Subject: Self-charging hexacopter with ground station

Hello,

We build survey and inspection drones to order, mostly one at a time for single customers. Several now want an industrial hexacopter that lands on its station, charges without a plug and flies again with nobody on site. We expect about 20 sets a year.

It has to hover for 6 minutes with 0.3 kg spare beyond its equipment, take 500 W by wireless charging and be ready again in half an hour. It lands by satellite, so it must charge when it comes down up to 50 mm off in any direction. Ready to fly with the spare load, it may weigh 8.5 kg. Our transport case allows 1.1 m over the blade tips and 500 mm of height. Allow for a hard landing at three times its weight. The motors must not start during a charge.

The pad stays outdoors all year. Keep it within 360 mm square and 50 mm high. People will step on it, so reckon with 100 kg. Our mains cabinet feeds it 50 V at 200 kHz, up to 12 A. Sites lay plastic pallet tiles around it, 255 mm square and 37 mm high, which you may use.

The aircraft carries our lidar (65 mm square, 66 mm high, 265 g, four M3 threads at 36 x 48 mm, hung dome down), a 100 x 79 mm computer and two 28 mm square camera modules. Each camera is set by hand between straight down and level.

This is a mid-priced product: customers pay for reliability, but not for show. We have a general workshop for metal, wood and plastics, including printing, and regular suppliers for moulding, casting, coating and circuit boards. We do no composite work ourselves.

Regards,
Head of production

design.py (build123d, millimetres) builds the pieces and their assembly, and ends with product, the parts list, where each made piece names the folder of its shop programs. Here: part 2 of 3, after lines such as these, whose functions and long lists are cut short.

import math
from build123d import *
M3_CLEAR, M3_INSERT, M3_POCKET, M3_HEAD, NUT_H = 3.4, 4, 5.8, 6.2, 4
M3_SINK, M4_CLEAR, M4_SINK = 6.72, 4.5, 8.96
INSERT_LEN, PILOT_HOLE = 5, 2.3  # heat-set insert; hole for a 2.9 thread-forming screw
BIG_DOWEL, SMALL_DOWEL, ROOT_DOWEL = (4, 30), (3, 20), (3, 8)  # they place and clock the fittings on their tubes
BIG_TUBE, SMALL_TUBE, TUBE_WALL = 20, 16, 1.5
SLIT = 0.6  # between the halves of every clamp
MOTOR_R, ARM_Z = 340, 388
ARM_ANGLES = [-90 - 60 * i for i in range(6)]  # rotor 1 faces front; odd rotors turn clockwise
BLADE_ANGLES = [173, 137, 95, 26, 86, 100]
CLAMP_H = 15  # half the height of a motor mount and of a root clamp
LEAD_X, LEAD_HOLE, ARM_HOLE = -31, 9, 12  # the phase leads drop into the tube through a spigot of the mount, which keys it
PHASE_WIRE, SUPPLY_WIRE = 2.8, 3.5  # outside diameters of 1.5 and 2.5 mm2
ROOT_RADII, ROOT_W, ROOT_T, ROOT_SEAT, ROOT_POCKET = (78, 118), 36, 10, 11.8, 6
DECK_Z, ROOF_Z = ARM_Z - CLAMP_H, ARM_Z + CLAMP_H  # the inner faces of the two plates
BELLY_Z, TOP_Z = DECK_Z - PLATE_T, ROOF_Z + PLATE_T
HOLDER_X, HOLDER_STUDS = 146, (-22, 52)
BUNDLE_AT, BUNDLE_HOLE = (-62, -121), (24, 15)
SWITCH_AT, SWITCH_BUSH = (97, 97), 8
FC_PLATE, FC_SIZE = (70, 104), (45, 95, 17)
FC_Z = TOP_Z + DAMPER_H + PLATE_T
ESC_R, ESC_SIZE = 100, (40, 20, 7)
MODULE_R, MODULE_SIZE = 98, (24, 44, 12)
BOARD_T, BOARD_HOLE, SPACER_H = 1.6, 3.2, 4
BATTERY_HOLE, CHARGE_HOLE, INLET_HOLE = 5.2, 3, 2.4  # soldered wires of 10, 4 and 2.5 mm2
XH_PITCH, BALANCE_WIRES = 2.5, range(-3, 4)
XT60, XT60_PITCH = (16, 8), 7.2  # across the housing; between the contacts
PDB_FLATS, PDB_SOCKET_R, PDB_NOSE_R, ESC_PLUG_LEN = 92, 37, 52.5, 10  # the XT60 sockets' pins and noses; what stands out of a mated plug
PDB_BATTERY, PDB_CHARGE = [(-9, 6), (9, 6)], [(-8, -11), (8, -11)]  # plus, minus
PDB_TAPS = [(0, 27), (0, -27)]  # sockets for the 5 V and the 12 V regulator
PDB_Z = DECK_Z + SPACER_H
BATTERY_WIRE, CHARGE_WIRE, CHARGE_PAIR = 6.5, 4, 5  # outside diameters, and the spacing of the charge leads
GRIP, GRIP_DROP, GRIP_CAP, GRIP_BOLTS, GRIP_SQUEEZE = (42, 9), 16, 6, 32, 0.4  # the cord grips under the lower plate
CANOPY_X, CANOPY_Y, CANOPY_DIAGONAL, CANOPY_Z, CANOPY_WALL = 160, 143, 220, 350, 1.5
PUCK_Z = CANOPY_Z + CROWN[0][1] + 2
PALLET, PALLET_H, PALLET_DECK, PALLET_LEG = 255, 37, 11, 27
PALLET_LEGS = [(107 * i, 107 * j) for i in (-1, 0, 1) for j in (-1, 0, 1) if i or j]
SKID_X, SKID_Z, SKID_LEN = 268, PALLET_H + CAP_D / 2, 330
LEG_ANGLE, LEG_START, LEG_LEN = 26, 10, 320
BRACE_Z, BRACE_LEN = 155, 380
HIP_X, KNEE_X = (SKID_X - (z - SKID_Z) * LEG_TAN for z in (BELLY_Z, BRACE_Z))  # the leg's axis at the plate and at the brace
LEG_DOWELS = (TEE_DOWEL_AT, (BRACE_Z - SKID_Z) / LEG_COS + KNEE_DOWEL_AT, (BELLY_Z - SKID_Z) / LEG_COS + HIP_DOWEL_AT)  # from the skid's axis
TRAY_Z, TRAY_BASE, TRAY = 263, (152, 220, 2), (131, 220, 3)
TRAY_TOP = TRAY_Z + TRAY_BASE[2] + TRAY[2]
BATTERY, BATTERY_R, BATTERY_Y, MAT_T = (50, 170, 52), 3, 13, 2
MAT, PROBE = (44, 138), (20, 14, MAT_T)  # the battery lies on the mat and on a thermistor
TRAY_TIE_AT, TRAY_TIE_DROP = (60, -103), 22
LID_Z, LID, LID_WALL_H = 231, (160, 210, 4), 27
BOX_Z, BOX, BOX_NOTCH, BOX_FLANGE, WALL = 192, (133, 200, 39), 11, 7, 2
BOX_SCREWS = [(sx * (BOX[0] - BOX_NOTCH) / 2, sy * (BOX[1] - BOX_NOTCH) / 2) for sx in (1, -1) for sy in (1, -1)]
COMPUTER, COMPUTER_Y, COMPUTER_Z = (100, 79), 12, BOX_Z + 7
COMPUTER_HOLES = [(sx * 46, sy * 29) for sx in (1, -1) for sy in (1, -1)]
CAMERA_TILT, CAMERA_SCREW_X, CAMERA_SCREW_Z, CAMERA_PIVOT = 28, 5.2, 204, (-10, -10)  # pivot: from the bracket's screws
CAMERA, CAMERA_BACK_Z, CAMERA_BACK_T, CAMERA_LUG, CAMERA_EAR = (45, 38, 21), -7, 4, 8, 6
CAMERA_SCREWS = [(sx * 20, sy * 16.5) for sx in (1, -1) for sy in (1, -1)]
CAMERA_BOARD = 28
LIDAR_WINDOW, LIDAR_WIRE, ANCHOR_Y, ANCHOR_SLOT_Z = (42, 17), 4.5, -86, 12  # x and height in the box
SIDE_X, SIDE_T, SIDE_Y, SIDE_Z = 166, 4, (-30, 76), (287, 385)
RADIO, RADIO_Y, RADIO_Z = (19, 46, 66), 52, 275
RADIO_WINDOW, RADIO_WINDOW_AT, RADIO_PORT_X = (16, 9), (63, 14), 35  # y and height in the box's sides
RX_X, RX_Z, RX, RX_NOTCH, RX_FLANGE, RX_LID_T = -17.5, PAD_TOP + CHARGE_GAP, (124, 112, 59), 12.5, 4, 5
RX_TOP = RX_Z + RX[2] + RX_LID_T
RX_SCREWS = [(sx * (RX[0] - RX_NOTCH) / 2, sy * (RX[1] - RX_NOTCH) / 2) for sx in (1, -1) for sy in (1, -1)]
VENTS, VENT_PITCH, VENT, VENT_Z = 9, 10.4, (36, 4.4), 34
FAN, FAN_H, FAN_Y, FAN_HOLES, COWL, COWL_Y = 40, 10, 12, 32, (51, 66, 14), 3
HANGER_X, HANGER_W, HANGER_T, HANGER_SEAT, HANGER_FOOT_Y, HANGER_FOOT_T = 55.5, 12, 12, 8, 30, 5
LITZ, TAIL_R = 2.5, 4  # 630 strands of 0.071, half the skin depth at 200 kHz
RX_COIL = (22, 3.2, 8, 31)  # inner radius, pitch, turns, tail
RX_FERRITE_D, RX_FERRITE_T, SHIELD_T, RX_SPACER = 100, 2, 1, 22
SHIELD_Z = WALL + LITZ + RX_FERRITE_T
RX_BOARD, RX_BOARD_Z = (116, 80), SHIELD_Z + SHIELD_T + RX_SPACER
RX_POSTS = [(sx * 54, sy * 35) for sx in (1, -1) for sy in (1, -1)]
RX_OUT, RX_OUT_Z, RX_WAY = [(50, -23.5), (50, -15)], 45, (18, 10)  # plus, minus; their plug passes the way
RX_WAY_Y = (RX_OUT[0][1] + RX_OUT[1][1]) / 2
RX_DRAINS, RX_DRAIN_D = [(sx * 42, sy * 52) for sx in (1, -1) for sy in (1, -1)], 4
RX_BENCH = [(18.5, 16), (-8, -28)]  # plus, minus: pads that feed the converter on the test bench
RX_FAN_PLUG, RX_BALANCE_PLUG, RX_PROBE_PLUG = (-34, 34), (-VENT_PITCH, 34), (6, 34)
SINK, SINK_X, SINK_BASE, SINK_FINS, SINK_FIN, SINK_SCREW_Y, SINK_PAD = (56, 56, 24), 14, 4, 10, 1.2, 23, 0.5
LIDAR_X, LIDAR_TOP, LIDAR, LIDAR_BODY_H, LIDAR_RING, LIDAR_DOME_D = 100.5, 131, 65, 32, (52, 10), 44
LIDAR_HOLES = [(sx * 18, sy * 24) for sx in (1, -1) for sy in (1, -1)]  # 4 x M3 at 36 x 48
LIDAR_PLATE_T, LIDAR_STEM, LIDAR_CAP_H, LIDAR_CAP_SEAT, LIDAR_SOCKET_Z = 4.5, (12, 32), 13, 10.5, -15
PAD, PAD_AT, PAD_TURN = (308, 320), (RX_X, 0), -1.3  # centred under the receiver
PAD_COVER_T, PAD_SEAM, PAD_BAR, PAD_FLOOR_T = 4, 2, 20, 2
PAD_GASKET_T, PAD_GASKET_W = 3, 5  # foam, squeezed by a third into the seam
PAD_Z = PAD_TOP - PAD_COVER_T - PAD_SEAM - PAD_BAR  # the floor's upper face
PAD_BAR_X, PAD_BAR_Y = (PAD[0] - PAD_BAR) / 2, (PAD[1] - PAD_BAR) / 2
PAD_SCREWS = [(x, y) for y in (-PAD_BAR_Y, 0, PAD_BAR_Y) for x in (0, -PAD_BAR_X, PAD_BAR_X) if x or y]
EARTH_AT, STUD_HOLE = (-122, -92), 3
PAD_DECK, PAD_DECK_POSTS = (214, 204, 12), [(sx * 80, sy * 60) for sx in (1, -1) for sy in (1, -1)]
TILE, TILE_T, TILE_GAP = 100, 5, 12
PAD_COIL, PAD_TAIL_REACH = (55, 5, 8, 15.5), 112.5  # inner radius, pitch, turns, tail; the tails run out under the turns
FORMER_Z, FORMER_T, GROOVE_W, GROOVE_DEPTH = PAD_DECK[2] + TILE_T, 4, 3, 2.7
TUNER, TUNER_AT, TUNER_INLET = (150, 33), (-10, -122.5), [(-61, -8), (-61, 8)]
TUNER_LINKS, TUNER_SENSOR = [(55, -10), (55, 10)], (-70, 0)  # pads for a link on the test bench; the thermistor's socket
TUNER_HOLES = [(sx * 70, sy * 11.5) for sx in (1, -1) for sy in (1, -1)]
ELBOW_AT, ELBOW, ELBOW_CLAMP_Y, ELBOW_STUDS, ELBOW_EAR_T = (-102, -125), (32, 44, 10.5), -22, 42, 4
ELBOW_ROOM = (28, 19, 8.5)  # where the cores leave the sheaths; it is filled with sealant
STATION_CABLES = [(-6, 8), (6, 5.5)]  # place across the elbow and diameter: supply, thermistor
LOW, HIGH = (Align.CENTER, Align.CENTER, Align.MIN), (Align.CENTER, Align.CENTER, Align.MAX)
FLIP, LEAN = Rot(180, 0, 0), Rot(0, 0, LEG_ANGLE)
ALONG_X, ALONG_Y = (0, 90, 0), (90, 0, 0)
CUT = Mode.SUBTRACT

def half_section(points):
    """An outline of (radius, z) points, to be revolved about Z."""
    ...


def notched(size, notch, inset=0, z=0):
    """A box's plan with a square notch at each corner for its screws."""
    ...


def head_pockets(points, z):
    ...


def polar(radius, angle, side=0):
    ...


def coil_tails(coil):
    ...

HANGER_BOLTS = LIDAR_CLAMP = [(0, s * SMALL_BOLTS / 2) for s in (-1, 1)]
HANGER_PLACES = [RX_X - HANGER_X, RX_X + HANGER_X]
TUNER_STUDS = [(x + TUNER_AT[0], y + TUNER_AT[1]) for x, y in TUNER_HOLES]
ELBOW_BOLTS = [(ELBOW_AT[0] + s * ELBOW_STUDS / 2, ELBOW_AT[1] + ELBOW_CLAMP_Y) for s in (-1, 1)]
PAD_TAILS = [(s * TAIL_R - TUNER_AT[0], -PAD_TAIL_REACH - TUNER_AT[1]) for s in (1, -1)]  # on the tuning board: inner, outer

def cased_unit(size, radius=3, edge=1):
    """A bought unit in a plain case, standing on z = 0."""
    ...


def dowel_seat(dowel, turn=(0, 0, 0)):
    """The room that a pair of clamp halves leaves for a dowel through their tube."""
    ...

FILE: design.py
def make_computer_box():
    front = Plane.XZ.offset(BOX[1] / 2)
    with BuildPart() as box:
        extrude(notched(BOX, BOX_NOTCH), BOX[2])
        with BuildSketch(Plane.XY.offset(BOX[2])):
            RectangleRounded(*BOX[:2], 1.5)
        extrude(amount=-BOX_FLANGE)
        extrude(notched(BOX, BOX_NOTCH, WALL, WALL), BOX[2], mode=CUT)
        with Locations(*BOX_SCREWS):
            Hole(M3_CLEAR / 2)
        with Locations(*[(x, y + COMPUTER_Y, COMPUTER_Z - BOX_Z) for x, y in COMPUTER_HOLES]):
            Cylinder(4.5, COMPUTER_Z - BOX_Z, align=HIGH)
            Hole(M3_INSERT / 2, INSERT_LEN + 0.5)
        with Locations((LIDAR_WINDOW[0], ANCHOR_Y)):  # the lidar's cables are tied to this anchor
            Box(12, 11, LIDAR_WINDOW[1] - LIDAR_WIRE / 2, align=LOW)
            with Locations((0, 0, ANCHOR_SLOT_Z)):
                Box(12, 5.4, 2.5, align=HIGH, mode=CUT)
        for end in (front, Plane(Rot(0, 0, 180) * front.location)):  # bosses for the camera brackets
            with Locations(end), Locations((0, CAMERA_SCREW_Z - BOX_Z)):
                Box(20, 10, 7, align=HIGH)
                with GridLocations(2 * CAMERA_SCREW_X, 1, 2, 1):
                    Hole(M3_INSERT / 2, 7)
        with BuildSketch(front):  # windows for the bundle and the lidar's cables
            with Locations((-38, 11)):
                RectangleRounded(30, 16, 1.5)
            with Locations(LIDAR_WINDOW):
                RectangleRounded(18, 18, 1.5)
        extrude(amount=-WALL, mode=CUT)
        with BuildSketch(Plane.YZ):  # air outlets in the sides
            with Locations((COMPUTER_Y, 18)), GridLocations(9, 1, 9, 1):
                SlotOverall(20, 4, rotation=90)
            with Locations(RADIO_WINDOW_AT):  # the radios' USB plugs pass here
                RectangleRounded(*RADIO_WINDOW, 3)
        extrude(amount=BOX[0], both=True, mode=CUT)
        with Locations((-36, -72), (36, 72)):  # camera cables
            Cylinder(5, WALL, align=LOW, mode=CUT)
    return box.part


def make_computer():
    with BuildPart() as computer:
        Box(*COMPUTER, BOARD_T, align=LOW)
        with Locations(*COMPUTER_HOLES):
            Hole(1.6)
        with Locations((0, 4, BOARD_T)):  # module, heat sink and fan
            Box(70, 45, 7, align=LOW)
            Box(58, 40, 27, align=LOW)
            with Locations((0, 0, 10)), GridLocations(1, 4, 1, 9):
                Box(60, 2, 9, align=LOW, mode=CUT)
            with Locations((0, 0, 27)):
                Cylinder(18, 6, align=HIGH, mode=CUT)
                Cylinder(8, 6, align=HIGH)
        with Locations((0, 9 - COMPUTER[1] / 2, BOARD_T)), GridLocations(20, 1, 4, 1):  # ports
            Box(15, 18, 14, align=LOW)
        with Locations((0, COMPUTER[1] / 2 - 5, BOARD_T)), GridLocations(2 * RADIO_PORT_X, 1, 2, 1):
            Box(13, 10, 8, align=LOW)
    return computer.part


# ================================================================ cameras, lidar, radios
def make_camera_bracket():
    """The origin is between its screws, on the box's wall."""
    out, down = CAMERA_PIVOT
    with BuildPart() as bracket:
        with BuildSketch(Plane.XZ):
            with Locations((0, -3)):
                RectangleRounded(23, 18, 2)
            with GridLocations(2 * CAMERA_SCREW_X, 1, 2, 1):
                Circle(M3_CLEAR / 2, mode=CUT)
        extrude(amount=4)
        with BuildSketch(Plane.YZ.offset(CAMERA_LUG / 2)):
            with Locations((out, down)):
                Circle(4.5)
            Polygon((0, -3.5), (-4, -3.5), (out, down + 4.5), (out, down - 4.5), (0, -12), align=None)
            with Locations((out, down)):
                Circle(M3_CLEAR / 2, mode=CUT)
        mirror(extrude(amount=CAMERA_EAR), Plane.YZ)
    return bracket.part


def make_camera_back():
    """The origin is the tilt axis; the camera looks along -z."""
    with BuildPart() as back:
        with BuildSketch(Plane.XY.offset(CAMERA_BACK_Z)):
            RectangleRounded(CAMERA[0] + 2, CAMERA[1] + 2, 2.5)
            with Locations(*CAMERA_SCREWS):
                Circle(1.5, mode=CUT)
        extrude(amount=-CAMERA_BACK_T)
        with BuildSketch(Plane.YZ):
            Circle(4.5)
            Rectangle(9, -CAMERA_BACK_Z, align=(Align.CENTER, Align.MAX))
            Circle(M3_CLEAR / 2, mode=CUT)
        extrude(amount=CAMERA_LUG / 2, both=True)
        with Locations((0, 0, CAMERA_BACK_Z - CAMERA_BACK_T)), GridLocations(CAMERA_BOARD - 4, CAMERA_BOARD - 4, 2, 2):  # hold the board down
            Cylinder(1.5, 6, align=HIGH)
    return back.part


def make_camera_case():
    with BuildPart() as case:
        with BuildSketch():
            RectangleRounded(*CAMERA[:2], 2)
        extrude(amount=-CAMERA[2])
        with Locations(*[(x + math.copysign(1, x), y + math.copysign(1, y)) for x, y in CAMERA_SCREWS]):  # channels for the screws
            Box(5.5, 5.5, CAMERA[2] - 3, align=HIGH, mode=CUT)
        with Locations(*CAMERA_SCREWS):
            Hole(1.2)
        Box(CAMERA_BOARD + 0.5, CAMERA_BOARD + 0.5, 6 + BOARD_T, align=HIGH, mode=CUT)
        Box(CAMERA_BOARD - 4, CAMERA_BOARD - 4, CAMERA[2] - WALL, align=HIGH, mode=CUT)
        Hole(7.3)
        with Locations((-CAMERA[0] / 2, 0)):  # cable notch
            Box(20, 5, 5.5, align=HIGH, mode=CUT)
    return case.part


def make_camera():
    with BuildPart() as camera:
        Box(CAMERA_BOARD, CAMERA_BOARD, BOARD_T, align=HIGH)
        revolve(half_section([(0, -1), (8, -1), (8, -9), (7, -9), (7, -16), (5.5, -16), (5, -15), (0, -15.6)]), Axis.Z)
        with Locations((-8, 0)):
            Box(6, 8, 4.5, align=LOW)
    return camera.part


def make_lidar():
    """Hangs dome down; the origin is the middle of its mounting face."""
    with BuildPart() as lidar:
        with BuildSketch():
            RectangleRounded(LIDAR, LIDAR, 7)
        extrude(amount=-LIDAR_BODY_H)
        chamfer(lidar.edges().group_by(Axis.Z)[0], 3)
        with BuildSketch(Plane.XY.offset(-3)):  # seam of its lid
            RectangleRounded(LIDAR + 2, LIDAR + 2, 8)
            RectangleRounded(LIDAR - 1, LIDAR - 1, 6.5, mode=CUT)
        extrude(amount=0.5, mode=CUT)
        with Locations((0, 0, -4)), GridLocations(LIDAR, 5, 2, 9):  # cooling fins
            Box(6, 2.5, LIDAR_BODY_H, align=HIGH, mode=CUT)
        with BuildSketch(Plane.XY.offset(-LIDAR_BODY_H)):
            Circle(LIDAR_RING[0] / 2)
            with PolarLocations(LIDAR_RING[0] / 2, 36):
                Rectangle(2, 2, mode=CUT)
        extrude(amount=-LIDAR_RING[1])
        with Locations(Plane.XZ.offset(LIDAR / 2)), Locations((0, LIDAR_SOCKET_Z)):  # M12 socket, on a plate with four screws
            Box(24, 17, 1.5, align=LOW)
            Cylinder(6, 9, align=LOW)
            with Locations((0, 0, 1.5)), GridLocations(19, 12, 2, 2):
                CounterBoreHole(0.7, 1.7, 0.4, 1.2)
        with Locations(*LIDAR_HOLES):
            Hole(1.5, 7)
    return lidar.part


def make_lidar_dome():
    with BuildPart() as dome:
        Cylinder(LIDAR_DOME_D / 2, 2, align=HIGH)
        with Locations((0, 0, -2)):
            Sphere(LIDAR_DOME_D / 2, arc_size2=0, align=HIGH)
    return dome.part


def make_lidar_cable_head():
    """Angled M12 plug with its moulded splitter: the nut lies along z, the cable leaves along x."""
    splitter = LIDAR_PLUG.inverse() * aimed(SPLITTER, SPLITTER_WAY)
    ribs = [(r, 14 + 3 * k + dz) for k in range(3) for r, dz in ((5.8, 0), (5.8, 1), (7.5, 1), (7.5, 3))]
    with BuildPart() as head:
        Cylinder(7.5, 12, align=LOW)
        Cylinder(6, 27, align=LOW)
        Cylinder(6, 8, align=LOW, mode=CUT)
        with Locations((0, 0, 21)):
            Cone(5.5, 3.2, 24, rotation=ALONG_X, align=LOW)
        with Locations((24, 0, 21)):
            Sphere(3.6)
        add(splitter * revolve(half_section([(0, -21), (3, -21), (3, -16), (9, -16), (11, -14), (11, 12), (9, 14), *ribs, (0, 23)]), Axis.Z, mode=Mode.PRIVATE))
    return head.part


def make_ferrite_clip():
    with BuildPart() as ferrite:
        Box(16, 16, 32)
        chamfer(ferrite.edges().filter_by(Axis.Z), 3)
        with GridLocations(16, 1, 2, 1):
            Box(3, 6, 14)
        Hole(2.7)
    return ferrite.part


def make_lidar_bracket():
    rise = BRACE_Z - LIDAR_TOP
    with BuildPart() as bracket:
        with BuildSketch():
            RectangleRounded(LIDAR, LIDAR, 7)
            with Locations(*LIDAR_HOLES):
                Circle(M3_CLEAR / 2, mode=CUT)
        extrude(amount=LIDAR_PLATE_T)
        Box(*LIDAR_STEM, rise - SLIT / 2, align=LOW)
        fillet(bracket.edges().filter_by(Axis.Y).filter_by(lambda e: abs(e.length - LIDAR_STEM[1]) < 0.01).group_by(Axis.Z)[0], 5)
        with Locations((0, 0, rise)):
            Cylinder(SMALL_TUBE / 2, LIDAR, rotation=ALONG_X, mode=CUT)
            add(dowel_seat(SMALL_DOWEL), mode=CUT)
            with Locations(*LIDAR_CLAMP):
                Hole(PILOT_HOLE / 2, 11)
    return bracket.part


def make_lidar_cap():
    with BuildPart() as cap:
        with Locations((0, 0, SLIT / 2)):
            Box(*LIDAR_STEM, LIDAR_CAP_H - SLIT / 2, align=LOW)
        chamfer(cap.edges().filter_by(Axis.X).group_by(Axis.Z)[-1], 1)
        Cylinder(SMALL_TUBE / 2, LIDAR, rotation=ALONG_X, mode=CUT)
        add(dowel_seat(SMALL_DOWEL), mode=CUT)
        with Locations((0, 0, LIDAR_CAP_H)), Locations(*LIDAR_CLAMP):
            CounterBoreHole(M3_CLEAR / 2, M3_HEAD / 2, LIDAR_CAP_H - LIDAR_CAP_SEAT)
    return cap.part


def make_radio_holder_right():
    """Reaches from the lower plate round the canopy's skirt; the origin is on the plate, at the studs' x."""
    out, under = SIDE_X - HOLDER_X, CANOPY_Z - 3 - BELLY_Z
    with BuildPart() as holder:
        with BuildSketch(Plane.XZ.offset(-HOLDER_STUDS[0] + 6)):
            Polygon((-8, 0), (-8, -8), (4, -8), (4, under - 5), (out, under - 5), (out, under), (10, under), (10, 0), align=None)
        extrude(amount=HOLDER_STUDS[1] - HOLDER_STUDS[0] + 12, dir=(0, 1, 0))
        with BuildSketch(Plane.YZ.offset(out)):
            with Locations((SIDE_Y[0], SIDE_Z[0] - BELLY_Z)):
                RectangleRounded(SIDE_Y[1] - SIDE_Y[0], SIDE_Z[1] - SIDE_Z[0], 6, align=Align.MIN)
        extrude(amount=SIDE_T)
        with Locations(*[(0, y) for y in HOLDER_STUDS]):
            Hole(M3_INSERT / 2, 8)
    return holder.part


def make_radio_holder_left():
    return mirror(make_radio_holder_right(), Plane.YZ)


def make_video_link():
    with BuildPart() as radio:
        add(cased_unit(RADIO, 2))
        with Locations(Plane.XZ.offset(RADIO[1] / 2)), Locations((0, 46)), GridLocations(6.5, 8, 2, 5):  # vents
            Hole(2.2, 2)
    return radio.part


def make_router():
    with BuildPart() as router:
        add(cased_unit(RADIO, 2))
        with Locations(Plane.XZ.offset(RADIO[1] / 2)), Locations((0, 48)):  # card bay
            Box(10, 26, 2, align=HIGH, mode=CUT)
    return router.part


def make_blade_antenna():
    return cased_unit((3, 30, 30), 1, 0.5)


# ================================================================ receiver
def spiral(coil):
    """Half turns that grow outward from the -x axis, and end on it."""
    inner, pitch, turns, _ = coil
    with BuildLine() as path:
        for k in range(2 * turns):
            CenterArc((-pitch / 2 * (k % 2), 0), inner + k * pitch / 2, 180 * (k + 1), 180)
    return path.line


def flat_coil(coil, reach=None):
    """A flat spiral whose two tails rise along z; with a reach, they first run out along -x behind the turns."""
    tail, r = coil[3], TAIL_R
    with BuildPart() as winding:
        with BuildLine() as path:
            add(spiral(coil))
            for x, y in coil_tails(coil):
                end = TangentArc((x, 0, 0), (x, y, r), tangent=(0, y, 0)) @ 1
                if reach:
                    TangentArc(end, (x - r, y, 2 * r), tangent=(0, 0, 1))
                    Line((x - r, y, 2 * r), (r - reach, y, 2 * r))
                    end = TangentArc((r - reach, y, 2 * r), (-reach, y, 3 * r), tangent=(-1, 0, 0)) @ 1
                Line(end, (end.X, y, tail))
        with BuildSketch(Plane(origin=path.wire() @ 0)):
            Circle(LITZ / 2)
        sweep(path=path.wire())
    return winding.part


def make_receiver_coil():
    return flat_coil(RX_COIL)


def make_receiver_ferrite():
    with BuildPart() as ferrite:
        with BuildSketch():
            Circle(RX_FERRITE_D / 2)
            SlotCenterPoint((-40, 0), (-20, 0), 12, mode=CUT)
        extrude(amount=RX_FERRITE_T)
    return ferrite.part


def make_shield():
    with BuildPart() as shield:
        with BuildSketch():
            add(notched(RX, RX_NOTCH, WALL + 1))
            with Locations(*RX_POSTS):
                Circle(M3_CLEAR / 2, mode=CUT)
            with Locations(*coil_tails(RX_COIL)):
                Circle(4.5, mode=CUT)
        extrude(amount=SHIELD_T)
    return shield.part


def sink_profile():
    with BuildSketch() as profile:
        Rectangle(SINK[0], SINK_BASE, align=(Align.CENTER, Align.MAX))
        with GridLocations((SINK[0] - SINK_FIN) / (SINK_FINS - 1), 1, SINK_FINS, 1):
            Rectangle(SINK_FIN, SINK[2], align=(Align.CENTER, Align.MAX))
    return profile.sketch


def make_heat_sink():
    with BuildPart() as sink:
        with BuildSketch(Plane.XZ):
            add(sink_profile())
        extrude(amount=SINK[1] / 2, both=True)
        with GridLocations(1, 2 * SINK_SCREW_Y, 1, 2):
            Hole(1.5)
    return sink.part


def make_thermal_pad():
    with BuildPart() as pad:
        Box(*SINK[:2], SINK_PAD, align=HIGH)
        with GridLocations(1, 2 * SINK_SCREW_Y, 1, 2):
            Hole(2)
    return pad.part


def make_charger_board():
    with BuildPart() as board:
        with BuildSketch():
            RectangleRounded(*RX_BOARD, 2)
            with Locations(*RX_POSTS, (SINK_X, -SINK_SCREW_Y), (SINK_X, SINK_SCREW_Y)):
                Circle(BOARD_HOLE / 2, mode=CUT)
            with Locations(*coil_tails(RX_COIL)):
                Circle(LITZ / 2 + 0.1, mode=CUT)
            with Locations(*RX_OUT, *RX_BENCH):
                Circle(CHARGE_HOLE / 2, mode=CUT)
        extrude(amount=BOARD_T)
    return board.part


def make_receiver_case():
    with BuildPart() as case:
        extrude(notched(RX, RX_NOTCH), RX[2])
        with BuildSketch(Plane.XY.offset(RX[2])):
            RectangleRounded(*RX[:2], 3)
        extrude(amount=-RX_FLANGE)
        extrude(notched(RX, RX_NOTCH, WALL, WALL), RX[2], mode=CUT)
        with Locations(*RX_SCREWS):
            Hole(M3_CLEAR / 2)
        Cylinder(RX_COIL[0] - LITZ, WALL + LITZ, align=LOW)  # hub that centres the coil
        with Locations(*RX_DRAINS):
            Cylinder(RX_DRAIN_D / 2, WALL, align=LOW, mode=CUT)
        with Locations(*[(x, y, SHIELD_Z) for x, y in RX_POSTS]):
            Cylinder(4.5, SHIELD_Z, align=HIGH)
            Hole(M3_INSERT / 2, INSERT_LEN + 0.5)
        with BuildSketch(Plane.XZ):
            with Locations((0, VENT_Z)), GridLocations(VENT_PITCH, 1, VENTS, 1):
                SlotOverall(*VENT, rotation=90)
        extrude(amount=RX[1], mode=CUT)
        with BuildSketch(Plane.XZ):  # the balance lead and its plug pass the back
            with Locations((RX_BALANCE_PLUG[0], VENT_Z + 8)):
                RectangleRounded(9, 23, 2)
        extrude(amount=-RX[1], mode=CUT)
        with BuildSketch(Plane.YZ):  # way out for the charge leads
            with Locations((RX_WAY_Y, RX_OUT_Z)):
                RectangleRounded(*RX_WAY, 1.5)
        extrude(amount=RX[0], mode=CUT)
    return case.part


def make_receiver_lid():
    roof = RX_LID_T + COWL[2]
    with BuildPart() as lid:
        with BuildSketch():
            RectangleRounded(*RX[:2], 3)
        extrude(amount=RX_LID_T)
        chamfer(lid.edges().group_by(Axis.Z)[-1], 1)
        with BuildSketch():  # thins the lid
            RectangleRounded(RX[0] - 26, RX[1] - 12, 3)
        extrude(amount=RX_LID_T - WALL, mode=CUT)
        with Locations((0, COWL_Y, RX_LID_T)):
            Box(*COWL, align=LOW)
        with Locations((0, FAN_Y)):
            Box(FAN + 1, FAN + 1, roof - WALL, align=LOW, mode=CUT)
            with GridLocations(FAN_HOLES, FAN_HOLES, 2, 2):
                Hole(M3_CLEAR / 2)
        with BuildSketch(Plane.XY.offset(roof)):  # air inlet
            with Locations((0, FAN_Y)):
                for radius in (18, 11):
                    Circle(radius)
                    Circle(radius - 5, mode=CUT)
                Rectangle(FAN, 2, mode=CUT)
                Rectangle(2, FAN, mode=CUT)
        extrude(amount=-WALL, mode=CUT)
        with Locations((0, RX_WAY_Y, roof - WALL)):  # the charge leads cross the lid here
            Box(COWL[0], *RX_WAY, align=HIGH, mode=CUT)
        with Locations(*RX_SCREWS):
            Hole(M3_INSERT / 2)
        with GridLocations(2 * HANGER_X, 2 * HANGER_FOOT_Y, 2, 2):
            Hole(M3_INSERT / 2)
    return lid.part


def make_fan():
    with BuildPart() as fan:
        with BuildSketch():
            RectangleRounded(FAN, FAN, 3)
            Circle(FAN / 2 - 1.5, mode=CUT)
            Circle(9)
            with PolarLocations(14, 7):
                Rectangle(11, 3)
            with GridLocations(FAN_HOLES, FAN_HOLES, 2, 2):
                Circle(M3_CLEAR / 2, mode=CUT)
        extrude(amount=-FAN_H)
    return fan.part


def hanger_half(hole):
    """Clamps the brace, which runs along x; y is up, and its foot stands on the receiver's lid."""
    drop = BRACE_Z - RX_TOP
    with BuildPart() as hanger:
        with BuildSketch(Plane.YZ):
            Polygon((16, SLIT / 2), (16, HANGER_T), (HANGER_FOOT_T - drop, HANGER_T), (HANGER_FOOT_T - drop, HANGER_FOOT_Y + 6), (-drop, HANGER_FOOT_Y + 6), (-drop, SLIT / 2), align=None)
        extrude(amount=HANGER_W / 2, both=True)
        Cylinder(SMALL_TUBE / 2, HANGER_W, rotation=ALONG_X, mode=CUT)
        add(dowel_seat(SMALL_DOWEL), mode=CUT)
        with Locations(*HANGER_BOLTS):
            Hole(hole / 2)
        with Locations((0, -drop, HANGER_FOOT_Y)):
            Cylinder(M3_CLEAR / 2, 3 * HANGER_FOOT_T, rotation=ALONG_Y, mode=CUT)
    return hanger.part


def make_hanger_front():
    with BuildPart() as hanger:
        add(hanger_half(M3_CLEAR))
        extrude(head_pockets(HANGER_BOLTS, HANGER_SEAT), HANGER_T, mode=CUT)
    return hanger.part


def make_hanger_rear():
    return hanger_half(PILOT_HOLE)


# ================================================================ plugs and ties
def make_plug(length, width, high, pitch, wire):
    """A mated pair of keyed two-pole plugs; the wires run along x, one over the other."""
    with BuildPart() as plug:
        Box(length, high, width)
        chamfer(plug.edges().filter_by(Axis.X).group_by(Axis.Z)[0], high / 4)
        with Locations((0, 0, -pitch / 2), (0, 0, pitch / 2)):
            Cylinder(wire / 2 + 0.1, length, rotation=ALONG_X, mode=CUT)
    return plug.part


def make_balance_plug():
    with BuildPart() as plug:
        Box(13, 6, 20)
        with Locations(*[(0, 0, k * XH_PITCH) for k in BALANCE_WIRES]):
            Cylinder(0.8, 13, rotation=ALONG_X, mode=CUT)
    return plug.part


def make_tie(corners, radius):
    """A cable tie drawn tight round a tube or post and its cables."""
    with BuildPart() as tie:
        with BuildSketch():
            Polygon(*corners, align=None)
            inside = offset(amount=radius)
            offset(amount=1)
            add(inside, mode=CUT)
        extrude(amount=2.2, both=True)
    return tie.part


def make_tray_tie():
    """Hangs in a slack loop from the tray's front edge, its head at the bottom; the origin is in its hole, under the tray."""
    edge, top = -TRAY[1] / 2 - TRAY_TIE_AT[1], TRAY_TOP - TRAY_Z
    with BuildPart() as tie:
        with BuildSketch(Plane.YZ):
            inside = Polygon((-0.5, top), (edge, top), (edge, 0), (edge / 2 - 0.5, -TRAY_TIE_DROP), (edge / 2 + 0.5, -TRAY_TIE_DROP), (-0.5, 0), align=None)
            offset(amount=1)
            add(inside, mode=CUT)
        extrude(amount=1.25, both=True)
        with Locations((0, edge / 2, -TRAY_TIE_DROP)):
            Box(5, 4.5, 6)
    return tie.part


# ================================================================ ground station
def make_pad_floor():
    with BuildPart() as floor:
        with BuildSketch():
            RectangleRounded(*PAD, 1)
            with Locations(*PAD_SCREWS):
                Circle(M4_CLEAR / 2, mode=CUT)
            with Locations(*PAD_DECK_POSTS, *TUNER_STUDS, *ELBOW_BOLTS, EARTH_AT):  # the studs close their holes
                Circle(STUD_HOLE / 2, mode=CUT)
            with Locations(ELBOW_AT):
                SlotOverall(*BUNDLE_HOLE, mode=CUT)
        extrude(amount=-PAD_FLOOR_T)
    return floor.part


def pad_bar(length, holes):
    with BuildPart() as bar:
        Box(length, PAD_BAR, PAD_BAR, align=LOW)
        with Locations(*[(x, 0) for x in holes]):
            Hole(2)
    return bar.part


def make_pad_side():
    return pad_bar(PAD[1], (-PAD_BAR_Y, 0, PAD_BAR_Y))


def make_pad_end():
    return pad_bar(PAD[0] - 2 * PAD_BAR, (0,))


def make_pad_gasket():
    """An unbroken ring inside all the screws, as thick as it is cut."""
    inside = [size - 2 * PAD_BAR for size in PAD]
    with BuildPart() as gasket:
        with BuildSketch():
            RectangleRounded(*[size + 2 * PAD_GASKET_W for size in inside], 3)
            RectangleRounded(*inside, 1, mode=CUT)
        extrude(amount=PAD_GASKET_T)
    return gasket.part


def make_pad_cover():
    with BuildPart() as cover:
        with BuildSketch():
            RectangleRounded(*PAD, 2)
        extrude(amount=-PAD_COVER_T)
        with Locations(*PAD_SCREWS):
            CounterSinkHole(M4_CLEAR / 2, M4_SINK / 2, counter_sink_angle=90)
    return cover.part


def make_pad_deck():
    """Solid from the floor to the tiles, so that a step on the cover is borne in compression; the coil's tails lie in its slot."""
    with BuildPart() as deck:
        with BuildSketch():
            RectangleRounded(*PAD_DECK[:2], 4)
            with Locations(*PAD_DECK_POSTS):
                Circle(M3_CLEAR / 2, mode=CUT)
            SlotCenterPoint((0, -PAD_DECK[1] / 2), (0, -PAD_COIL[0]), TILE_GAP + 2, mode=CUT)
        extrude(amount=PAD_DECK[2])
    return deck.part


def make_tile():
    with BuildPart() as tile:
        Box(TILE, TILE, TILE_T, align=LOW)
    return tile.part


def make_pad_coil():
    return flat_coil(PAD_COIL, PAD_TAIL_REACH)


def former_groove():
    """The centre line of the coil's groove, run on past the bends of the tails."""
    with BuildLine() as path:
        add(spiral(PAD_COIL))
        for x, y in coil_tails(PAD_COIL):
            Line((x, 0), (x, y))
    return path.wire()


def make_coil_former():
    """Lies on the tiles, groove down: it spaces the turns, and its ribs carry the cover past the wire."""
    with BuildPart() as former:
        with BuildSketch():
            RectangleRounded(PAD_DECK[1], PAD_DECK[0], 4)
        extrude(amount=-FORMER_T)
        extrude(Face(former_groove().offset_2d(GROOVE_W / 2)), GROOVE_DEPTH, dir=(0, 0, -1), mode=CUT)
    return former.part


def make_tuning_board():
    with BuildPart() as board:
        with BuildSketch():
            RectangleRounded(*TUNER, 2)
            with Locations(*TUNER_HOLES):
                Circle(BOARD_HOLE / 2, mode=CUT)
            with Locations(*PAD_TAILS):
                Circle(LITZ / 2 + 0.1, mode=CUT)
            with Locations(*TUNER_INLET, *TUNER_LINKS):
                Circle(INLET_HOLE / 2, mode=CUT)
        extrude(amount=BOARD_T)
    return board.part


def make_earth_tag():
    with BuildPart() as tag:
        with BuildSketch():
            Circle(3.5)
            with Locations((5, 0)):
                Rectangle(10, 3.6)
            Circle(1.6, mode=CUT)
        extrude(amount=0.8)
        with Locations((6, 0, 1.8)):
            Cylinder(1.8, 6, rotation=ALONG_X, align=LOW)
    return tag.part

def make_cable_elbow():
    """A flat shoe that clamps both sheaths against the floor's underside; the origin is under the floor's hole."""
    room_w, room_len, room_h = ELBOW_ROOM
    with BuildPart() as elbow:
        with BuildSketch():
            with Locations((0, room_len / 2 + WALL)):
                RectangleRounded(*ELBOW[:2], 4, align=(Align.CENTER, Align.MAX))
        extrude(amount=-ELBOW[2])
        with BuildSketch():
            with Locations((0, ELBOW_CLAMP_Y)):
                SlotCenterToCenter(ELBOW_STUDS, 12)
                with GridLocations(ELBOW_STUDS, 1, 2, 1):
                    Circle(M3_CLEAR / 2, mode=CUT)
        extrude(amount=-ELBOW_EAR_T)
        with BuildSketch():
            RectangleRounded(room_w, room_len, 2)
        extrude(amount=-room_h, mode=CUT)
        with BuildSketch(Plane.XZ):
            for x, d in STATION_CABLES:
                SlotCenterPoint((x, 0), (x, GRIP_SQUEEZE - d / 2), d)
        extrude(amount=ELBOW[1], mode=CUT)
    return elbow.part


def make_supply_plug():
    with BuildPart() as plug:
        revolve(half_section([(0, 0), (4.5, 0), (7, 14), (7, 30), (9, 30), (9, 44), (6, 44), (6, 36), (0, 36)]), Axis.Z)
    return plug.part


def pallet_drains():
    """The honeycomb of small triangular holes in a pallet's deck."""
    motif = [(2, 0, 180), *[(x, s * y, turn) for s in (-1, 1) for x, y, turn in ((0, 7, 0), (0, 21, 0), (4, 28, 180), (10, 28, 0))]]
    drains = [(22 * i + x, 42 * j + y, turn) for i in range(-6, 7) for j in range(-3, 4) if (i + j) % 2 == 0 for x, y, turn in motif]
    return [Pos(x, y) * Rot(0, 0, turn) * Wire.make_polygon([(-2, -3.8), (4, 0), (-2, 3.8)]) for x, y, turn in drains
            if max(abs(x), abs(y)) < PALLET / 2 - 13 and all(max(abs(x - a), abs(y - b)) > 18 for a, b in PALLET_LEGS)]


def make_pallet():
    skin = 2.5
    with BuildSketch() as hollows:  # hollow legs with crossed ribs
        with Locations(*PALLET_LEGS):
            Rectangle(PALLET_LEG - 4, PALLET_LEG - 4)
            Rectangle(40, 1.8, rotation=45, mode=CUT)
            Rectangle(40, 1.8, rotation=-45, mode=CUT)
    with BuildSketch() as outline:
        Rectangle(PALLET, PALLET)
        with Locations((62, -PALLET / 2), (PALLET / 2, -55)):  # finger notches
            Circle(6, mode=CUT)
        with GridLocations(PALLET - 7, PALLET - 7, 2, 2):  # corner eyes
            Circle(1.8, mode=CUT)
    with BuildSketch() as top:  # the deck steps down to the rim at the corners and at the recesses for links
        add(outline.sketch)
        with GridLocations(PALLET, PALLET, 2, 2):
            RectangleRounded(14, 14, 2, mode=CUT)
        with GridLocations(PALLET, 196, 2, 2):
            Rectangle(10, 9, mode=CUT)
    with BuildSketch(Plane.XZ.offset(PALLET_LEGS[-1][0] + PALLET_LEG / 2 - skin)) as arches:  # blends from the legs into the rim
        with Locations((0, PALLET_H - skin)):
            Rectangle(2 * PALLET_LEGS[-1][0], PALLET_DECK + 2, align=(Align.CENTER, Align.MAX))
        with Locations((0, PALLET_H - PALLET_DECK)), GridLocations(PALLET_LEGS[-1][0], 1, 2, 1):
            RectangleRounded(PALLET_LEGS[-1][0] - PALLET_LEG, 20, 4, align=(Align.CENTER, Align.MAX), mode=CUT)
    edge = outline.face()
    deck = Face(top.face().outer_wire(), [*hollows.wires(), *pallet_drains()])
    with BuildPart() as pallet:
        with BuildSketch(Plane.XY.offset(PALLET_H - PALLET_DECK)):
            add(edge)
            Rectangle(PALLET - 15, PALLET - 15, mode=CUT)
        extrude(amount=PALLET_DECK - skin)
        with BuildSketch():
            with Locations(*PALLET_LEGS):
                RectangleRounded(PALLET_LEG, PALLET_LEG, 2)
        extrude(amount=PALLET_H - skin)
        web = extrude(arches.sketch, skin, mode=Mode.PRIVATE)
        with PolarLocations(0, 4):
            add(web)
        extrude(Pos(0, 0, skin) * hollows.sketch, PALLET_H, dir=(0, 0, 1), mode=CUT)
        extrude(Pos(0, 0, PALLET_H) * deck, skin, dir=(0, 0, -1), clean=False)
    return pallet.part


# ================================================================ places
def spots(points, z=0, turn=Location(), on=Location()):
    return [on * Pos(x, y, z) * turn for x, y in points]


def grid(dx, dy):
    return [(sx * dx / 2, sy * dy / 2) for sx in (1, -1) for sy in (1, -1)]


def pair(spacing):
    return [(-spacing / 2, 0), (spacing / 2, 0)]


def aimed(point, direction):
    return Plane(origin=point, z_dir=direction).location


def through_halves(frames, points, seat):
    """Places of the bolts that enter a pair of clamp halves from the front, and of their nuts behind."""
    bolts, nuts = [], []
    for frame in frames:
        side = -1 if Plane(frame).z_dir.Y > 0.5 else 1
        bolts += spots(points, side * seat, FLIP if side < 0 else Location(), frame)
        nuts += spots(points, -side * seat, Location() if side < 0 else FLIP, frame)
    return bolts, nuts


ABOUT = Rot(0, 0, 180)
SIDES = (Location(), ABOUT)  # right and left, or front and rear
UPRIGHT = Plane.XZ.location
ARMS = [Rot(0, 0, a) for a in ARM_ANGLES]
SECTORS = [arm * Rot(0, 0, 30) for arm in ARMS]  # between the arms
MOUNTS = [arm * Pos(MOTOR_R, 0, ARM_Z) for arm in ARMS]
MOTORS = [mount * Pos(0, 0, CLAMP_H) for mount in MOUNTS]
ROTORS = [Pos(motor.position) * Rot(0, 0, a) for motor, a in zip(MOTORS, BLADE_ANGLES)]
ROOTS = [arm * Pos(r, 0, ARM_Z) * Plane.YZ.location for arm in ARMS for r in ROOT_RADII]
HIPS, KNEES = ([side * Pos(x, 0, z) * UPRIGHT for side in SIDES] for x, z in ((HIP_X, BELLY_Z), (KNEE_X, BRACE_Z)))
LEGS = [side * Pos(SKID_X, 0, SKID_Z) * Rot(0, -LEG_ANGLE, 0) for side in SIDES]  # z runs up the leg
TEES = [leg * Plane.YZ.location for leg in LEGS]
RECEIVER, RX_LID = Pos(RX_X, 0, RX_Z), Pos(RX_X, 0, RX_Z + RX[2])
HANGERS = [Pos(x, 0, BRACE_Z) * UPRIGHT for x in HANGER_PLACES]
LEG_PINS = [Pos(0, 0, at) * Rot(*turn) * Pos(0, 0, -BIG_DOWEL[1] / 2) for at, turn in zip(LEG_DOWELS, (ALONG_Y, ALONG_X, ALONG_X))]
BRACE_PINS = [frame * Pos(0, 0, -SMALL_DOWEL[1] / 2) for frame in (*HANGERS, Pos(LIDAR_X, 0, BRACE_Z))]
SINK_AT = RECEIVER * Pos(SINK_X, 0, RX_BOARD_Z + BOARD_T) * FLIP  # on top of the board, under the fan
HANGER_FEET = grid(2 * HANGER_X, 2 * HANGER_FOOT_Y)
LIDAR_AT = Pos(LIDAR_X, 0, LIDAR_TOP)
LIDAR_PLUG = LIDAR_AT * Pos(0, -LIDAR / 2 - 2, LIDAR_SOCKET_Z) * UPRIGHT * Rot(0, 0, 125)
BRACKETS = [side * Pos(0, -BOX[1] / 2, CAMERA_SCREW_Z) for side in SIDES]
CAMERAS = [bracket * Pos(0, *CAMERA_PIVOT) * Rot(-CAMERA_TILT, 0, 0) for bracket in BRACKETS]
CAMERA_BODIES = ("front camera", "rear camera")
CASE_Z = CAMERA_BACK_Z - CAMERA_BACK_T
RAILS = [side * Pos(0, CANOPY_WALL - CANOPY_Y, BELLY_Z) for side in SIDES]
MODULES = [Rot(0, 0, a) * Pos(MODULE_R, 0, TOP_Z) for a in (90, -90, 30, -30)]  # 5 V, 12 V, telemetry, control receiver
STATION = Pos(*PAD_AT, PAD_Z) * Rot(0, 0, PAD_TURN)
FORMER_AT = STATION * Pos(0, 0, FORMER_Z) * Rot(0, 0, 90) * FLIP  # groove and tails down, tails to the front
BATTERY_Z, BATTERY_END = TRAY_TOP + MAT_T, BATTERY_Y + BATTERY[1] / 2
MAIN_PLUG, CHARGE_PLUG, BALANCE_PLUG = (-62, 122, 268), (-128, 20, 289), (44, 118, 290)
MAIN_PLUG_SIZE, MAIN_PITCH = (46, 26, 13), 13
ESC_PLUG = Pos(PDB_NOSE_R + ESC_PLUG_LEN / 2, 0, PDB_Z + BOARD_T + XT60[1] / 2)
PROBE_AT = (0, BATTERY_Y + (MAT[1] + PROBE[1]) / 2 + 1, TRAY_TOP)
SENSOR_AT = (PDB_BATTERY[0][0], 44, BELLY_Z)
SPLITTER_WAY = Vector(-20, -17, 29).normalized()
SPLITTER = (LIDAR_PLUG * Pos(24, 0, 21)).position + SPLITTER_WAY * 21
FERRITE, FERRITE_WAY = Vector(-79, -132, 203), Vector(-4, 0, 3).normalized()
LEG_TIE = Pos(-SKID_X, 0, SKID_Z) * Rot(0, LEG_ANGLE, 0) * Pos(0, 0, 230)
SUPPLY_ENDS = [(580, -274, 9), (580, -250, 9)]


# ================================================================ cables
RED, BLACK = "#d8281e rubber", "black rubber"


def lead(d, finish, corners, on=Location(), bend=None, body="airframe", starts_on=None):
    """A cable of straight runs from corner to corner, joined by bends of over three diameters."""
    points = [(on * Pos(*corner)).position for corner in corners]
    ways = [(b - a).normalized() for a, b in zip(points, points[1:])]
    through = [(points[0], ways[0])]
    for point, before, after in zip(points[1:], ways, ways[1:]):
        cut = (bend or 3.25 * d) * math.tan(math.radians(before.get_angle(after)) / 2)
        through += [(point - before * cut, before), (point + after * cut, after)]
    through.append((points[-1], ways[-1]))
    bodies = [starts_on or body] * 2 + [body] * len(through)
    return {"d": d, "finish": finish, "through": [[name, [round(v, 2) for v in p], [round(v, 4) for v in w]] for name, (p, w) in zip(bodies, through)]}


def arm_cables(arm, sector):
    """Three phase leads through the tube, the controller's two supply leads, arched so that their plug can be drawn, and its signal lead."""
    esc_in, esc_out, esc_top = ESC_R - ESC_SIZE[0] / 2, ESC_R + ESC_SIZE[0] / 2, DECK_Z + ESC_SIZE[2]
    drop, low, high = MOTOR_R + LEAD_X, ROOF_Z + 6.3, esc_top + 14
    plug, _, level = ESC_PLUG.position
    phases = [lead(PHASE_WIRE, BLACK, [(MOTOR_R - 16.5, y, low), (drop, y, low), (drop, y, ARM_Z), (52 - y, y, ARM_Z), (*polar(52 - y, 30, -y), high),
                                       (*polar(esc_out - 4, 30, -y), high), (*polar(esc_out - 4, 30, -y), esc_top)], arm) for y in (-PHASE_WIRE, 0, PHASE_WIRE)]
    supply = [lead(SUPPLY_WIRE, colour, [(plug, s * XT60_PITCH / 2, level), (plug + 11, s * XT60_PITCH / 2, level), (esc_in + 3, s * 7, high + 3), (ESC_R + 4, s * 7, high + 3), (ESC_R + 4, s * 7, esc_top)], sector)
              for s, colour in ((1, RED), (-1, BLACK))]
    foot = (sector * Pos(esc_in + 3, 12.5)).position
    socket = foot / max(abs(foot.X) / FC_SIZE[0], abs(foot.Y) / FC_SIZE[1]) / 2
    start = (sector * Pos(esc_in + 3, ESC_SIZE[1] / 2 - 2, esc_top)).position
    signal = lead(1.5, "white rubber", [start, (foot.X, foot.Y, esc_top + 7), (foot.X, foot.Y, FC_Z + 8), (socket.X, socket.Y, FC_Z + 8)])
    return [*phases, *supply, signal]


def power_cables():
    cables, gripped = [], BELLY_Z - GRIP_DROP
    for colour, (px, py), s in zip((RED, BLACK), PDB_BATTERY, (-1, 1)):  # battery, main plug, current sensor, distribution board
        x, y, z = MAIN_PLUG
        z += s * MAIN_PITCH / 2
        cables.append(lead(BATTERY_WIRE, colour, [(-6, BATTERY_END, z + 17), (-6, y, z + 13), (-34, y, z), (x, y, z)]))
        cables.append(lead(BATTERY_WIRE, colour, [(x, y, z), (x - 72, y, z), (-92 - 3 * s, 80 + 4 * s, 328 + 4 * s), (px, 100 + 4 * s, gripped), (px, py, gripped), (px, py, PDB_Z)]))
    for colour, (rx, ry), (px, py), k in zip((RED, BLACK), RX_OUT, PDB_CHARGE, (0, 1)):  # receiver, left leg, XT60, distribution board
        x, y, z = CHARGE_PLUG
        z += (k - 0.5) * XT60_PITCH
        out, over = RX_Z + RX_OUT_Z, RX_TOP + 8
        cables.append(lead(CHARGE_WIRE, colour, [(RX_X + rx, ry, RX_Z + RX_BOARD_Z + BOARD_T), (RX_X + rx, ry, out), (59.5 + 4 * k, ry, out), (59.5 + 4 * k, ry, over), (-85, ry, over), (-128, ry, 140 - 3 * k),
                                       (-158, 20 + 4 * k, 138), (-192, 22 + 4 * k, 188 + 4 * k), (-200 + 5 * k, 10 + 3 * k, 215), (-188 + 3 * k, 6 + 4 * k, 240), (-172 + 3 * k, 8 + 4 * k, 271), (-160, y, z - 3), (-146, y, z), (x, y, z)]))
        lane = py + (0.5 - k) * CHARGE_PAIR
        cables.append(lead(CHARGE_WIRE, colour, [(x, y, z), (x + 30, y, z), (-86 - 5 * k, 8, 330), (-76, lane, gripped), (px, lane, gripped), (px, py, PDB_Z)]))
    x, y, z = BALANCE_PLUG
    bx, by = RX_BALANCE_PLUG
    slot_x, board = RX_X + bx, RX_Z + RX_BOARD_Z + BOARD_T
    for k in BALANCE_WIRES:  # the cells' taps: from the battery to the plug, and on through a vent to the charger board
        pin, tight = z + k * XH_PITCH, 1.5 * k
        cables.append(lead(1.4, BLACK, [(12, BATTERY_END, z + tight), (12, y, z + tight), (x - 14, y, pin), (x, y, pin)]))
        cables.append(lead(1.4, RED, [(x, y, pin), (x + 14, y, pin), (78 + tight, y, z + tight), (78 + tight, y + 4, 258 - tight / 2), (48 + tight, y + 4, 236 - tight / 2), (36 + tight, y, 150), (slot_x, 85, board + 15 - tight),
                                      (slot_x, 49, board + 15 - tight), (slot_x + k * XH_PITCH, by, board + 15 - tight), (slot_x + k * XH_PITCH, by, board)]))
    (px, py), (_, end, level) = RX_PROBE_PLUG, PROBE_AT  # the battery's thermistor follows the balance lead
    cables.append(lead(1.4, BLACK, [(0, end + PROBE[1] / 2, level + 1), (0, 113, level + 1), (24, 114, 245), (38, 118, 232), (28, 118, 150), (slot_x, 85, board + 7), (slot_x, 49, board + 7),
                                    (RX_X + px, 44, board + 12), (RX_X + px, py, board + 12), (RX_X + px, py, board)]))
    for (x, y), s in zip(PDB_TAPS, (1, -1)):  # feeds of the two regulators
        for colour, pin in ((RED, x - XH_PITCH / 2), (BLACK, x + XH_PITCH / 2)):
            cables.append(lead(1.8, colour, [(pin, y, PDB_Z + BOARD_T), (pin, y, 387), (pin, s * 15, 396), (pin, s * 15, TOP_Z + 4), (pin, s * (MODULE_R - MODULE_SIZE[0] / 2), TOP_Z + 4)]))
    return cables


def signal_cables():
    fc_x, fc_y, level, module_top = FC_SIZE[0] / 2, FC_SIZE[1] / 2, FC_Z + 12, TOP_Z + MODULE_SIZE[2]
    bx, by = BUNDLE_AT
    port_y, port_z = COMPUTER_Y - COMPUTER[1] / 2, COMPUTER_Z + 8
    wx, wz, loop = LIDAR_WINDOW[0], BOX_Z + LIDAR_WINDOW[1], PUCK_Z - 17
    window = polar(ESC_R + 8, 60, -11.5)  # the arming switch's lead rises beside a speed controller
    cables = [
        lead(12, "#262626 fabric", [(-26, port_y, port_z), (-22, -86, 203), (-92, -134, 205), (-84, -122, 270), (bx - 10, by + 2, 310), (bx + 4, by, 350), (bx + 4, by, 438), (-14, -fc_y + 14, 438)], bend=37),
        *[lead(LIDAR_WIRE, BLACK, [SPLITTER + SPLITTER_WAY * 23 + (dx, 0, 0), SPLITTER + SPLITTER_WAY * 30 + (dx, 0, 0), (50 + dx, -120, 182), (wx + 1.6 * dx, -122, wz), (wx + 1.6 * dx, -70, wz), (20 + 4 * dx, port_y - 14, port_z), (20 + 4 * dx, port_y, port_z)]) for dx in (-2.3, 2.3)],
        lead(3.5, BLACK, [(0, 0, PUCK_Z), (0, 0, loop), (0, -80, loop), (45, -80, loop), (45, 100, loop), (0, 100, level), (0, fc_y, level)]),  # long enough to lay the canopy aside
        lead(1.2, BLACK, [(SIDE_X + 2, 35, SIDE_Z[1] + 7), (SIDE_X + 2, 45, SIDE_Z[1] + 7), (SIDE_X - 3, 66, SIDE_Z[1] + 7), (SIDE_X - 3, 66, RADIO_Z + RADIO[2])]),
        *[lead(1.8, colour, [(x, MODULE_R, module_top), (x, MODULE_R, level), (x, fc_y, level)]) for colour, x in ((RED, 10), (BLACK, 12.5))],
        lead(1.5, BLACK, [(*SWITCH_AT, DECK_Z + 17), (*SWITCH_AT, DECK_Z + 23), (*window, DECK_Z + 23), (*window, level), (18, fc_y, level)]),
        lead(1.5, BLACK, [(SENSOR_AT[0] + 6, SENSOR_AT[1] - 12, BELLY_Z - 6), (0, 18, BELLY_Z - 6), (0, 18, DECK_Z + 2), (-8, 59, DECK_Z + 5), (-8, 59, level), (-8, fc_y, level)]),
    ]
    for colour, k in ((RED, -1), (BLACK, 1)):  # the receiver's fan, with a loop to lay the lid aside
        x, y, pin = RX_X - FAN / 2 + 1, FAN_Y + 7 - k, RX_X + RX_FAN_PLUG[0] + k * XH_PITCH / 2
        cables.append(lead(1.2, colour, [(x, y, RX_TOP + COWL[2] - WALL - FAN_H), (x, y, 116), (x - 8 - k, -26 - k, 114), (pin - 12, -26 - k, 112), (pin - 12, 22, 110), (pin, RX_FAN_PLUG[1], 108), (pin, RX_FAN_PLUG[1], RX_Z + RX_BOARD_Z + BOARD_T)]))
    for colour, k in ((RED, -1.2), (BLACK, 1.2)):  # 12 V for the computer, through a clip-on ferrite
        step = Vector(0, k, 0)
        cables.append(lead(2.4, colour, [Vector(*p) + step for p in ((-40 + 2 * k, port_y, port_z), (-49, -84, 200 + 2 * k), (-49, -108, 198 + 2 * k), FERRITE - FERRITE_WAY * 24, FERRITE + FERRITE_WAY * 24, (-94, -132, 238), (-78, -130, 275),
                                                                  (-74, -130, 320), (bx - 8, by, 355), (bx - 8, by, 420), (-40, -MODULE_R + 6, module_top - 5), (-MODULE_SIZE[1] / 2, -MODULE_R + 6, module_top - 5))]))
    for module, y in zip(MODULES[2:], (18, -18)):  # telemetry radio and control receiver
        at = module.position
        cables.append(lead(2, BLACK, [(at.X, at.Y, module_top), (at.X, at.Y, level), (fc_x, y, level)]))
    for s in (1, -1):  # the side radios, to the computer's USB ports
        x, y, z = LID[0] / 2 + 4, RADIO_WINDOW_AT[0], BOX_Z + RADIO_WINDOW_AT[1]
        cables.append(lead(3, BLACK, [(s * (SIDE_X - RADIO[0]), y, 325), (s * x, y, 325), (s * x, y, z), (s * RADIO_PORT_X, y, z), (s * RADIO_PORT_X, COMPUTER_Y + COMPUTER[1] / 2, z)]))
    for side, camera, body, end in zip(SIDES, CAMERAS, CAMERA_BODIES, (port_y, -COMPUTER_Y - COMPUTER[1] / 2)):  # each hangs in a loop for the tilt
        start = (side.inverse() * camera * Pos(-11, 0, CASE_Z - 3)).position
        cables.append(lead(3, BLACK, [start, (-38, start.Y, start.Z), (-38, -96, 162), (-36, -72, 168), (-36, -72, COMPUTER_Z + 4), (-10, end - 1, COMPUTER_Z + 3)], side, starts_on=body))
    return cables


def station_cables():
    """The supply cable and the thermistor's, and their cores from the elbow on."""
    cables, (ex, ey), (tx, ty), board = [], ELBOW_AT, TUNER_AT, SPACER_H + BOARD_T
    ways = ([(-120, -206, 4), (-102, -268, 4), (145, -268, 4), (226, -257, 4), (310, -249, 4), (390, -260, 4), (465, -282, 4), (546, -274, 9)],
            [(-108, -201, 3), (-96, -234, 3), (95, -230, 5), (145, -238, 12), (228, -242, 12), (312, -242, 12), (390, -246, 10), (470, -250, 5), (546, -250, 9)])
    sheaths = [(ex + x, ey - ELBOW_ROOM[1] / 2, GRIP_SQUEEZE / 2 - d / 2 - PAD_FLOOR_T) for x, d in STATION_CABLES]
    for (x, y, z), (_, d), way, end in zip(sheaths, STATION_CABLES, ways, SUPPLY_ENDS):
        mouth = [(STATION * Pos(x, y - run, z)).position for run in (0, 36)]
        cables.append(lead(d, BLACK, [*mouth, *way, end], bend=28, body="station"))
    for (x, y, z), d, aside, (px, py) in zip((sheaths[0], sheaths[0], sheaths[1]), (2.5, 2.5, 2), (1.3, -1.3, 0), (*TUNER_INLET, TUNER_SENSOR)):
        cables.append(lead(d, BLACK, [(x + aside, y, z), (x + aside, ey - aside, z), (x + aside, ey - aside, 18), (tx + px, ty + py, 18), (tx + px, ty + py, board)], STATION, body="station"))
    (x, y, z), (gx, gy) = sheaths[0], EARTH_AT  # the supply cable's screen earths the floor
    cables.append(lead(2, "#6fae2c rubber", [(x, y, z - 1), (x - 1, ey + 3, z - 1), (x - 1, ey + 3, 14), (gx - 2, ey - 5, 14), (gx, ey + 4, 1.8), (gx, gy - 12, 1.8)], STATION, body="station"))
    return cables


# ================================================================ lists for the product
def one(piece, number=1):
    return f"{piece}-{number}"


def batch(piece, count, which=0):
    """The names of count copies; which picks the first, second ... such run."""
    return [one(piece, which * count + k + 1) for k in range(count)]


def way(frame, direction=(0, 0, 1)):
    return [round(v, 5) for v in (frame * Pos(*direction)).position - frame.position]


def put(copies, direction=None, travel=30):
    step = {"put": [copies] if isinstance(copies, str) else copies}
    return step | {"from": direction, "travel": travel} if direction else step


def group(name, steps, direction, travel):
    return [{"group": name, "steps": steps}, put("@" + name, direction, travel)]


def named(steps):
    return [copy for step in steps for copy in (named(step["steps"]) if "group" in step else step["put"]) if copy[0] != "@"]


UP, DOWN, FRONT, REAR, RIGHT, LEFT = [0, 0, 1], [0, 0, -1], [0, -1, 0], [0, 1, 0], [1, 0, 0], [-1, 0, 0]
HIP_HALVES, KNEE_HALVES = ([f"{piece} {face} {hand}" for hand in ("right", "left") for face in ("front", "rear")] for piece in ("Leg bracket", "Brace clamp"))
MOTOR_PARTS = ("Motor base", "Stator", "Bell", "Magnet ring")


def halves(names, i):
    """The front and the rear half on the right (0) or left (1) leg."""
    return [one(name) for name in names[2 * i:2 * i + 2]]


def propeller(i):
    return one("Propeller CCW" if i % 2 else "Propeller CW", i // 2 + 1)


def turning(i):
    """All that turns with rotor i."""
    return [*[one(piece, i + 1) for piece in ("Bell", "Magnet ring", "Propeller washer")], propeller(i), *batch("Propeller screw", 2, i)]


def tilting(i):
    """All that tilts with camera i."""
    return [*[one(piece, i + 1) for piece in ("Camera back", "Camera", "Camera case")], *batch("Camera insert", 4, i), *batch("Camera screw", 4, i)]


def arm_steps(i):
    n = i + 1
    return [put([one(part, n) for part in MOTOR_PARTS]), put(one("Mount upper", n), DOWN, 20), put(batch("Motor washer", 4, i), DOWN, 20), put(batch("Motor screw", 4, i), DOWN), put(one("Arm", n), DOWN),
            put(one("Mount lower", n), DOWN), put(batch("Mount washer", 8, i)[:4], UP, 10), put(batch("Mount bolt", 4, i), UP, 45), put(batch("Mount washer", 8, i)[4:], DOWN, 10), put(batch("Mount nut", 4, i), DOWN, 10)]


def camera_steps(i):
    n, back, lens, side = i + 1, way(CAMERAS[i]), way(CAMERAS[i], (0, 0, -1)), way(CAMERAS[i], (1, 0, 0))
    return [put(one("Camera back", n)), put(batch("Camera insert", 4, i), lens, 12), put(one("Camera", n), lens, 20), put(one("Camera case", n), lens), put(batch("Camera screw", 4, i), lens),
            put(one("Camera bracket", n), UP), put(one("Pivot bolt", n), [-v for v in side]), put(one("Pivot nut", n), side, 15)]


def payload_steps():
    lid = [put("Computer lid-1"), put(batch("Runner insert", 4), UP, 10), put(batch("Box insert", 4), DOWN, 10)]
    box = [put("Computer box-1"), put(batch("Computer insert", 4), UP, 40), put("Computer-1", UP, 45), put(batch("Computer screw", 4), UP, 50), {"put": ["Anchor tie-1"], "in_place": "tied"}]
    for i, out in enumerate((FRONT, REAR)):
        box += [put(batch("Bracket insert", 2, i), out, 10), *group(f"camera {i + 1}", camera_steps(i), out, 40), put(batch("Bracket screw", 2, i), out, 20)]
    return [put("Tray base-1"), put(batch("Post", 4), UP, 10), put(batch("Post screw", 4), DOWN, 15), put("Battery tray-1", UP, 120), put(["Battery mat-1", "Battery probe-1"], UP, 10), put(batch("Tray guide", 2), UP, 120),
            *group("computer lid", lid, DOWN, 20), put(batch("Tray screw", 4), UP, 20), *group("computer box", box, DOWN, 30), put(batch("Box screw", 4), DOWN, 55)]


def receiver_steps():
    board = [put("Charger board-1"), put("Thermal pad-1", UP, 10), put("Heat sink-1", UP, 10), put(batch("Sink screw", 2), DOWN, 25)]
    lid = [put("Receiver lid-1"), put(batch("Lid insert", 4), DOWN, 10), put(batch("Foot insert", 4), DOWN, 10), put("Fan-1", DOWN), put(batch("Fan screw", 4), UP, 25), put(batch("Fan nut", 4), DOWN, 15)]
    return [put("Receiver case-1"), put(batch("Shield insert", 4), UP, 60), put("Receiver coil-1", UP, 65), put("Receiver ferrite-1", UP, 65), put("Shield-1", UP, 65), put(batch("Board standoff", 4), UP, 65),
            *group("charger", board, UP, 60), put(batch("Board screw", 4), UP, 45), *group("receiver lid", lid, UP, 20), put(batch("Receiver screw", 4), DOWN, 65)]


def gear_steps():
    steps = [put("Brace-1"), put(batch("Brace dowel", 2), FRONT, 25), put("Brace dowel-3", UP, 25)]
    for i, (a, b) in enumerate(((FRONT, REAR), (REAR, FRONT))):
        n, out, inward, hip, knee = i + 1, way(TEES[i]), way(TEES[i], (0, 0, -1)), halves(HIP_HALVES, i), halves(KNEE_HALVES, i)
        leg = [put(one("Leg", n)), put(batch("Leg dowel", 3, i)[:1], FRONT, 35), put(batch("Leg dowel", 3, i)[1:], out, 35),
               put(one("Tee outer", n), out), put(one("Skid", n), inward), put(one("Tee inner", n), inward), put(batch("Tee screw", 4, i), out), put(batch("Skid bolt", 2, i), out, 35), put(batch("Skid nut", 2, i), inward, 10),
               put(one("Skid cap", 2 * i + 1), b, 25), put(one("Skid cap", 2 * i + 2), a, 25),
               put(hip[0], FRONT), put(hip[1], REAR), put(batch("Bracket bolt", 4, i), FRONT), put(batch("Bracket nut", 4, i), REAR, 10)]
        steps += [put(knee[0], FRONT), *group(f"leg {n}", leg, REAR, 200), put(knee[1], REAR), put(batch("Brace bolt", 7, i), FRONT), put(batch("Brace nut", 7, i), REAR, 10)]
    lidar = [put("Lidar bracket-1"), put(["Lidar-1", "Lidar dome-1"], DOWN, 10), put(batch("Lidar washer", 4), UP), put(batch("Lidar screw", 4), UP), put("Lidar cable head-1", FRONT, 15)]
    return [*steps, put(batch("Hanger front", 2), FRONT), put(batch("Hanger rear", 2), REAR), put(batch("Hanger screw", 4), FRONT),
            *group("receiver", receiver_steps(), DOWN, 40), put(batch("Foot washer", 4), UP, 10), put(batch("Foot screw", 4), UP, 20), *group("lidar", lidar, DOWN, 40), put("Lidar cap-1", UP, 20), put(batch("Lidar cap screw", 2), UP, 25)]
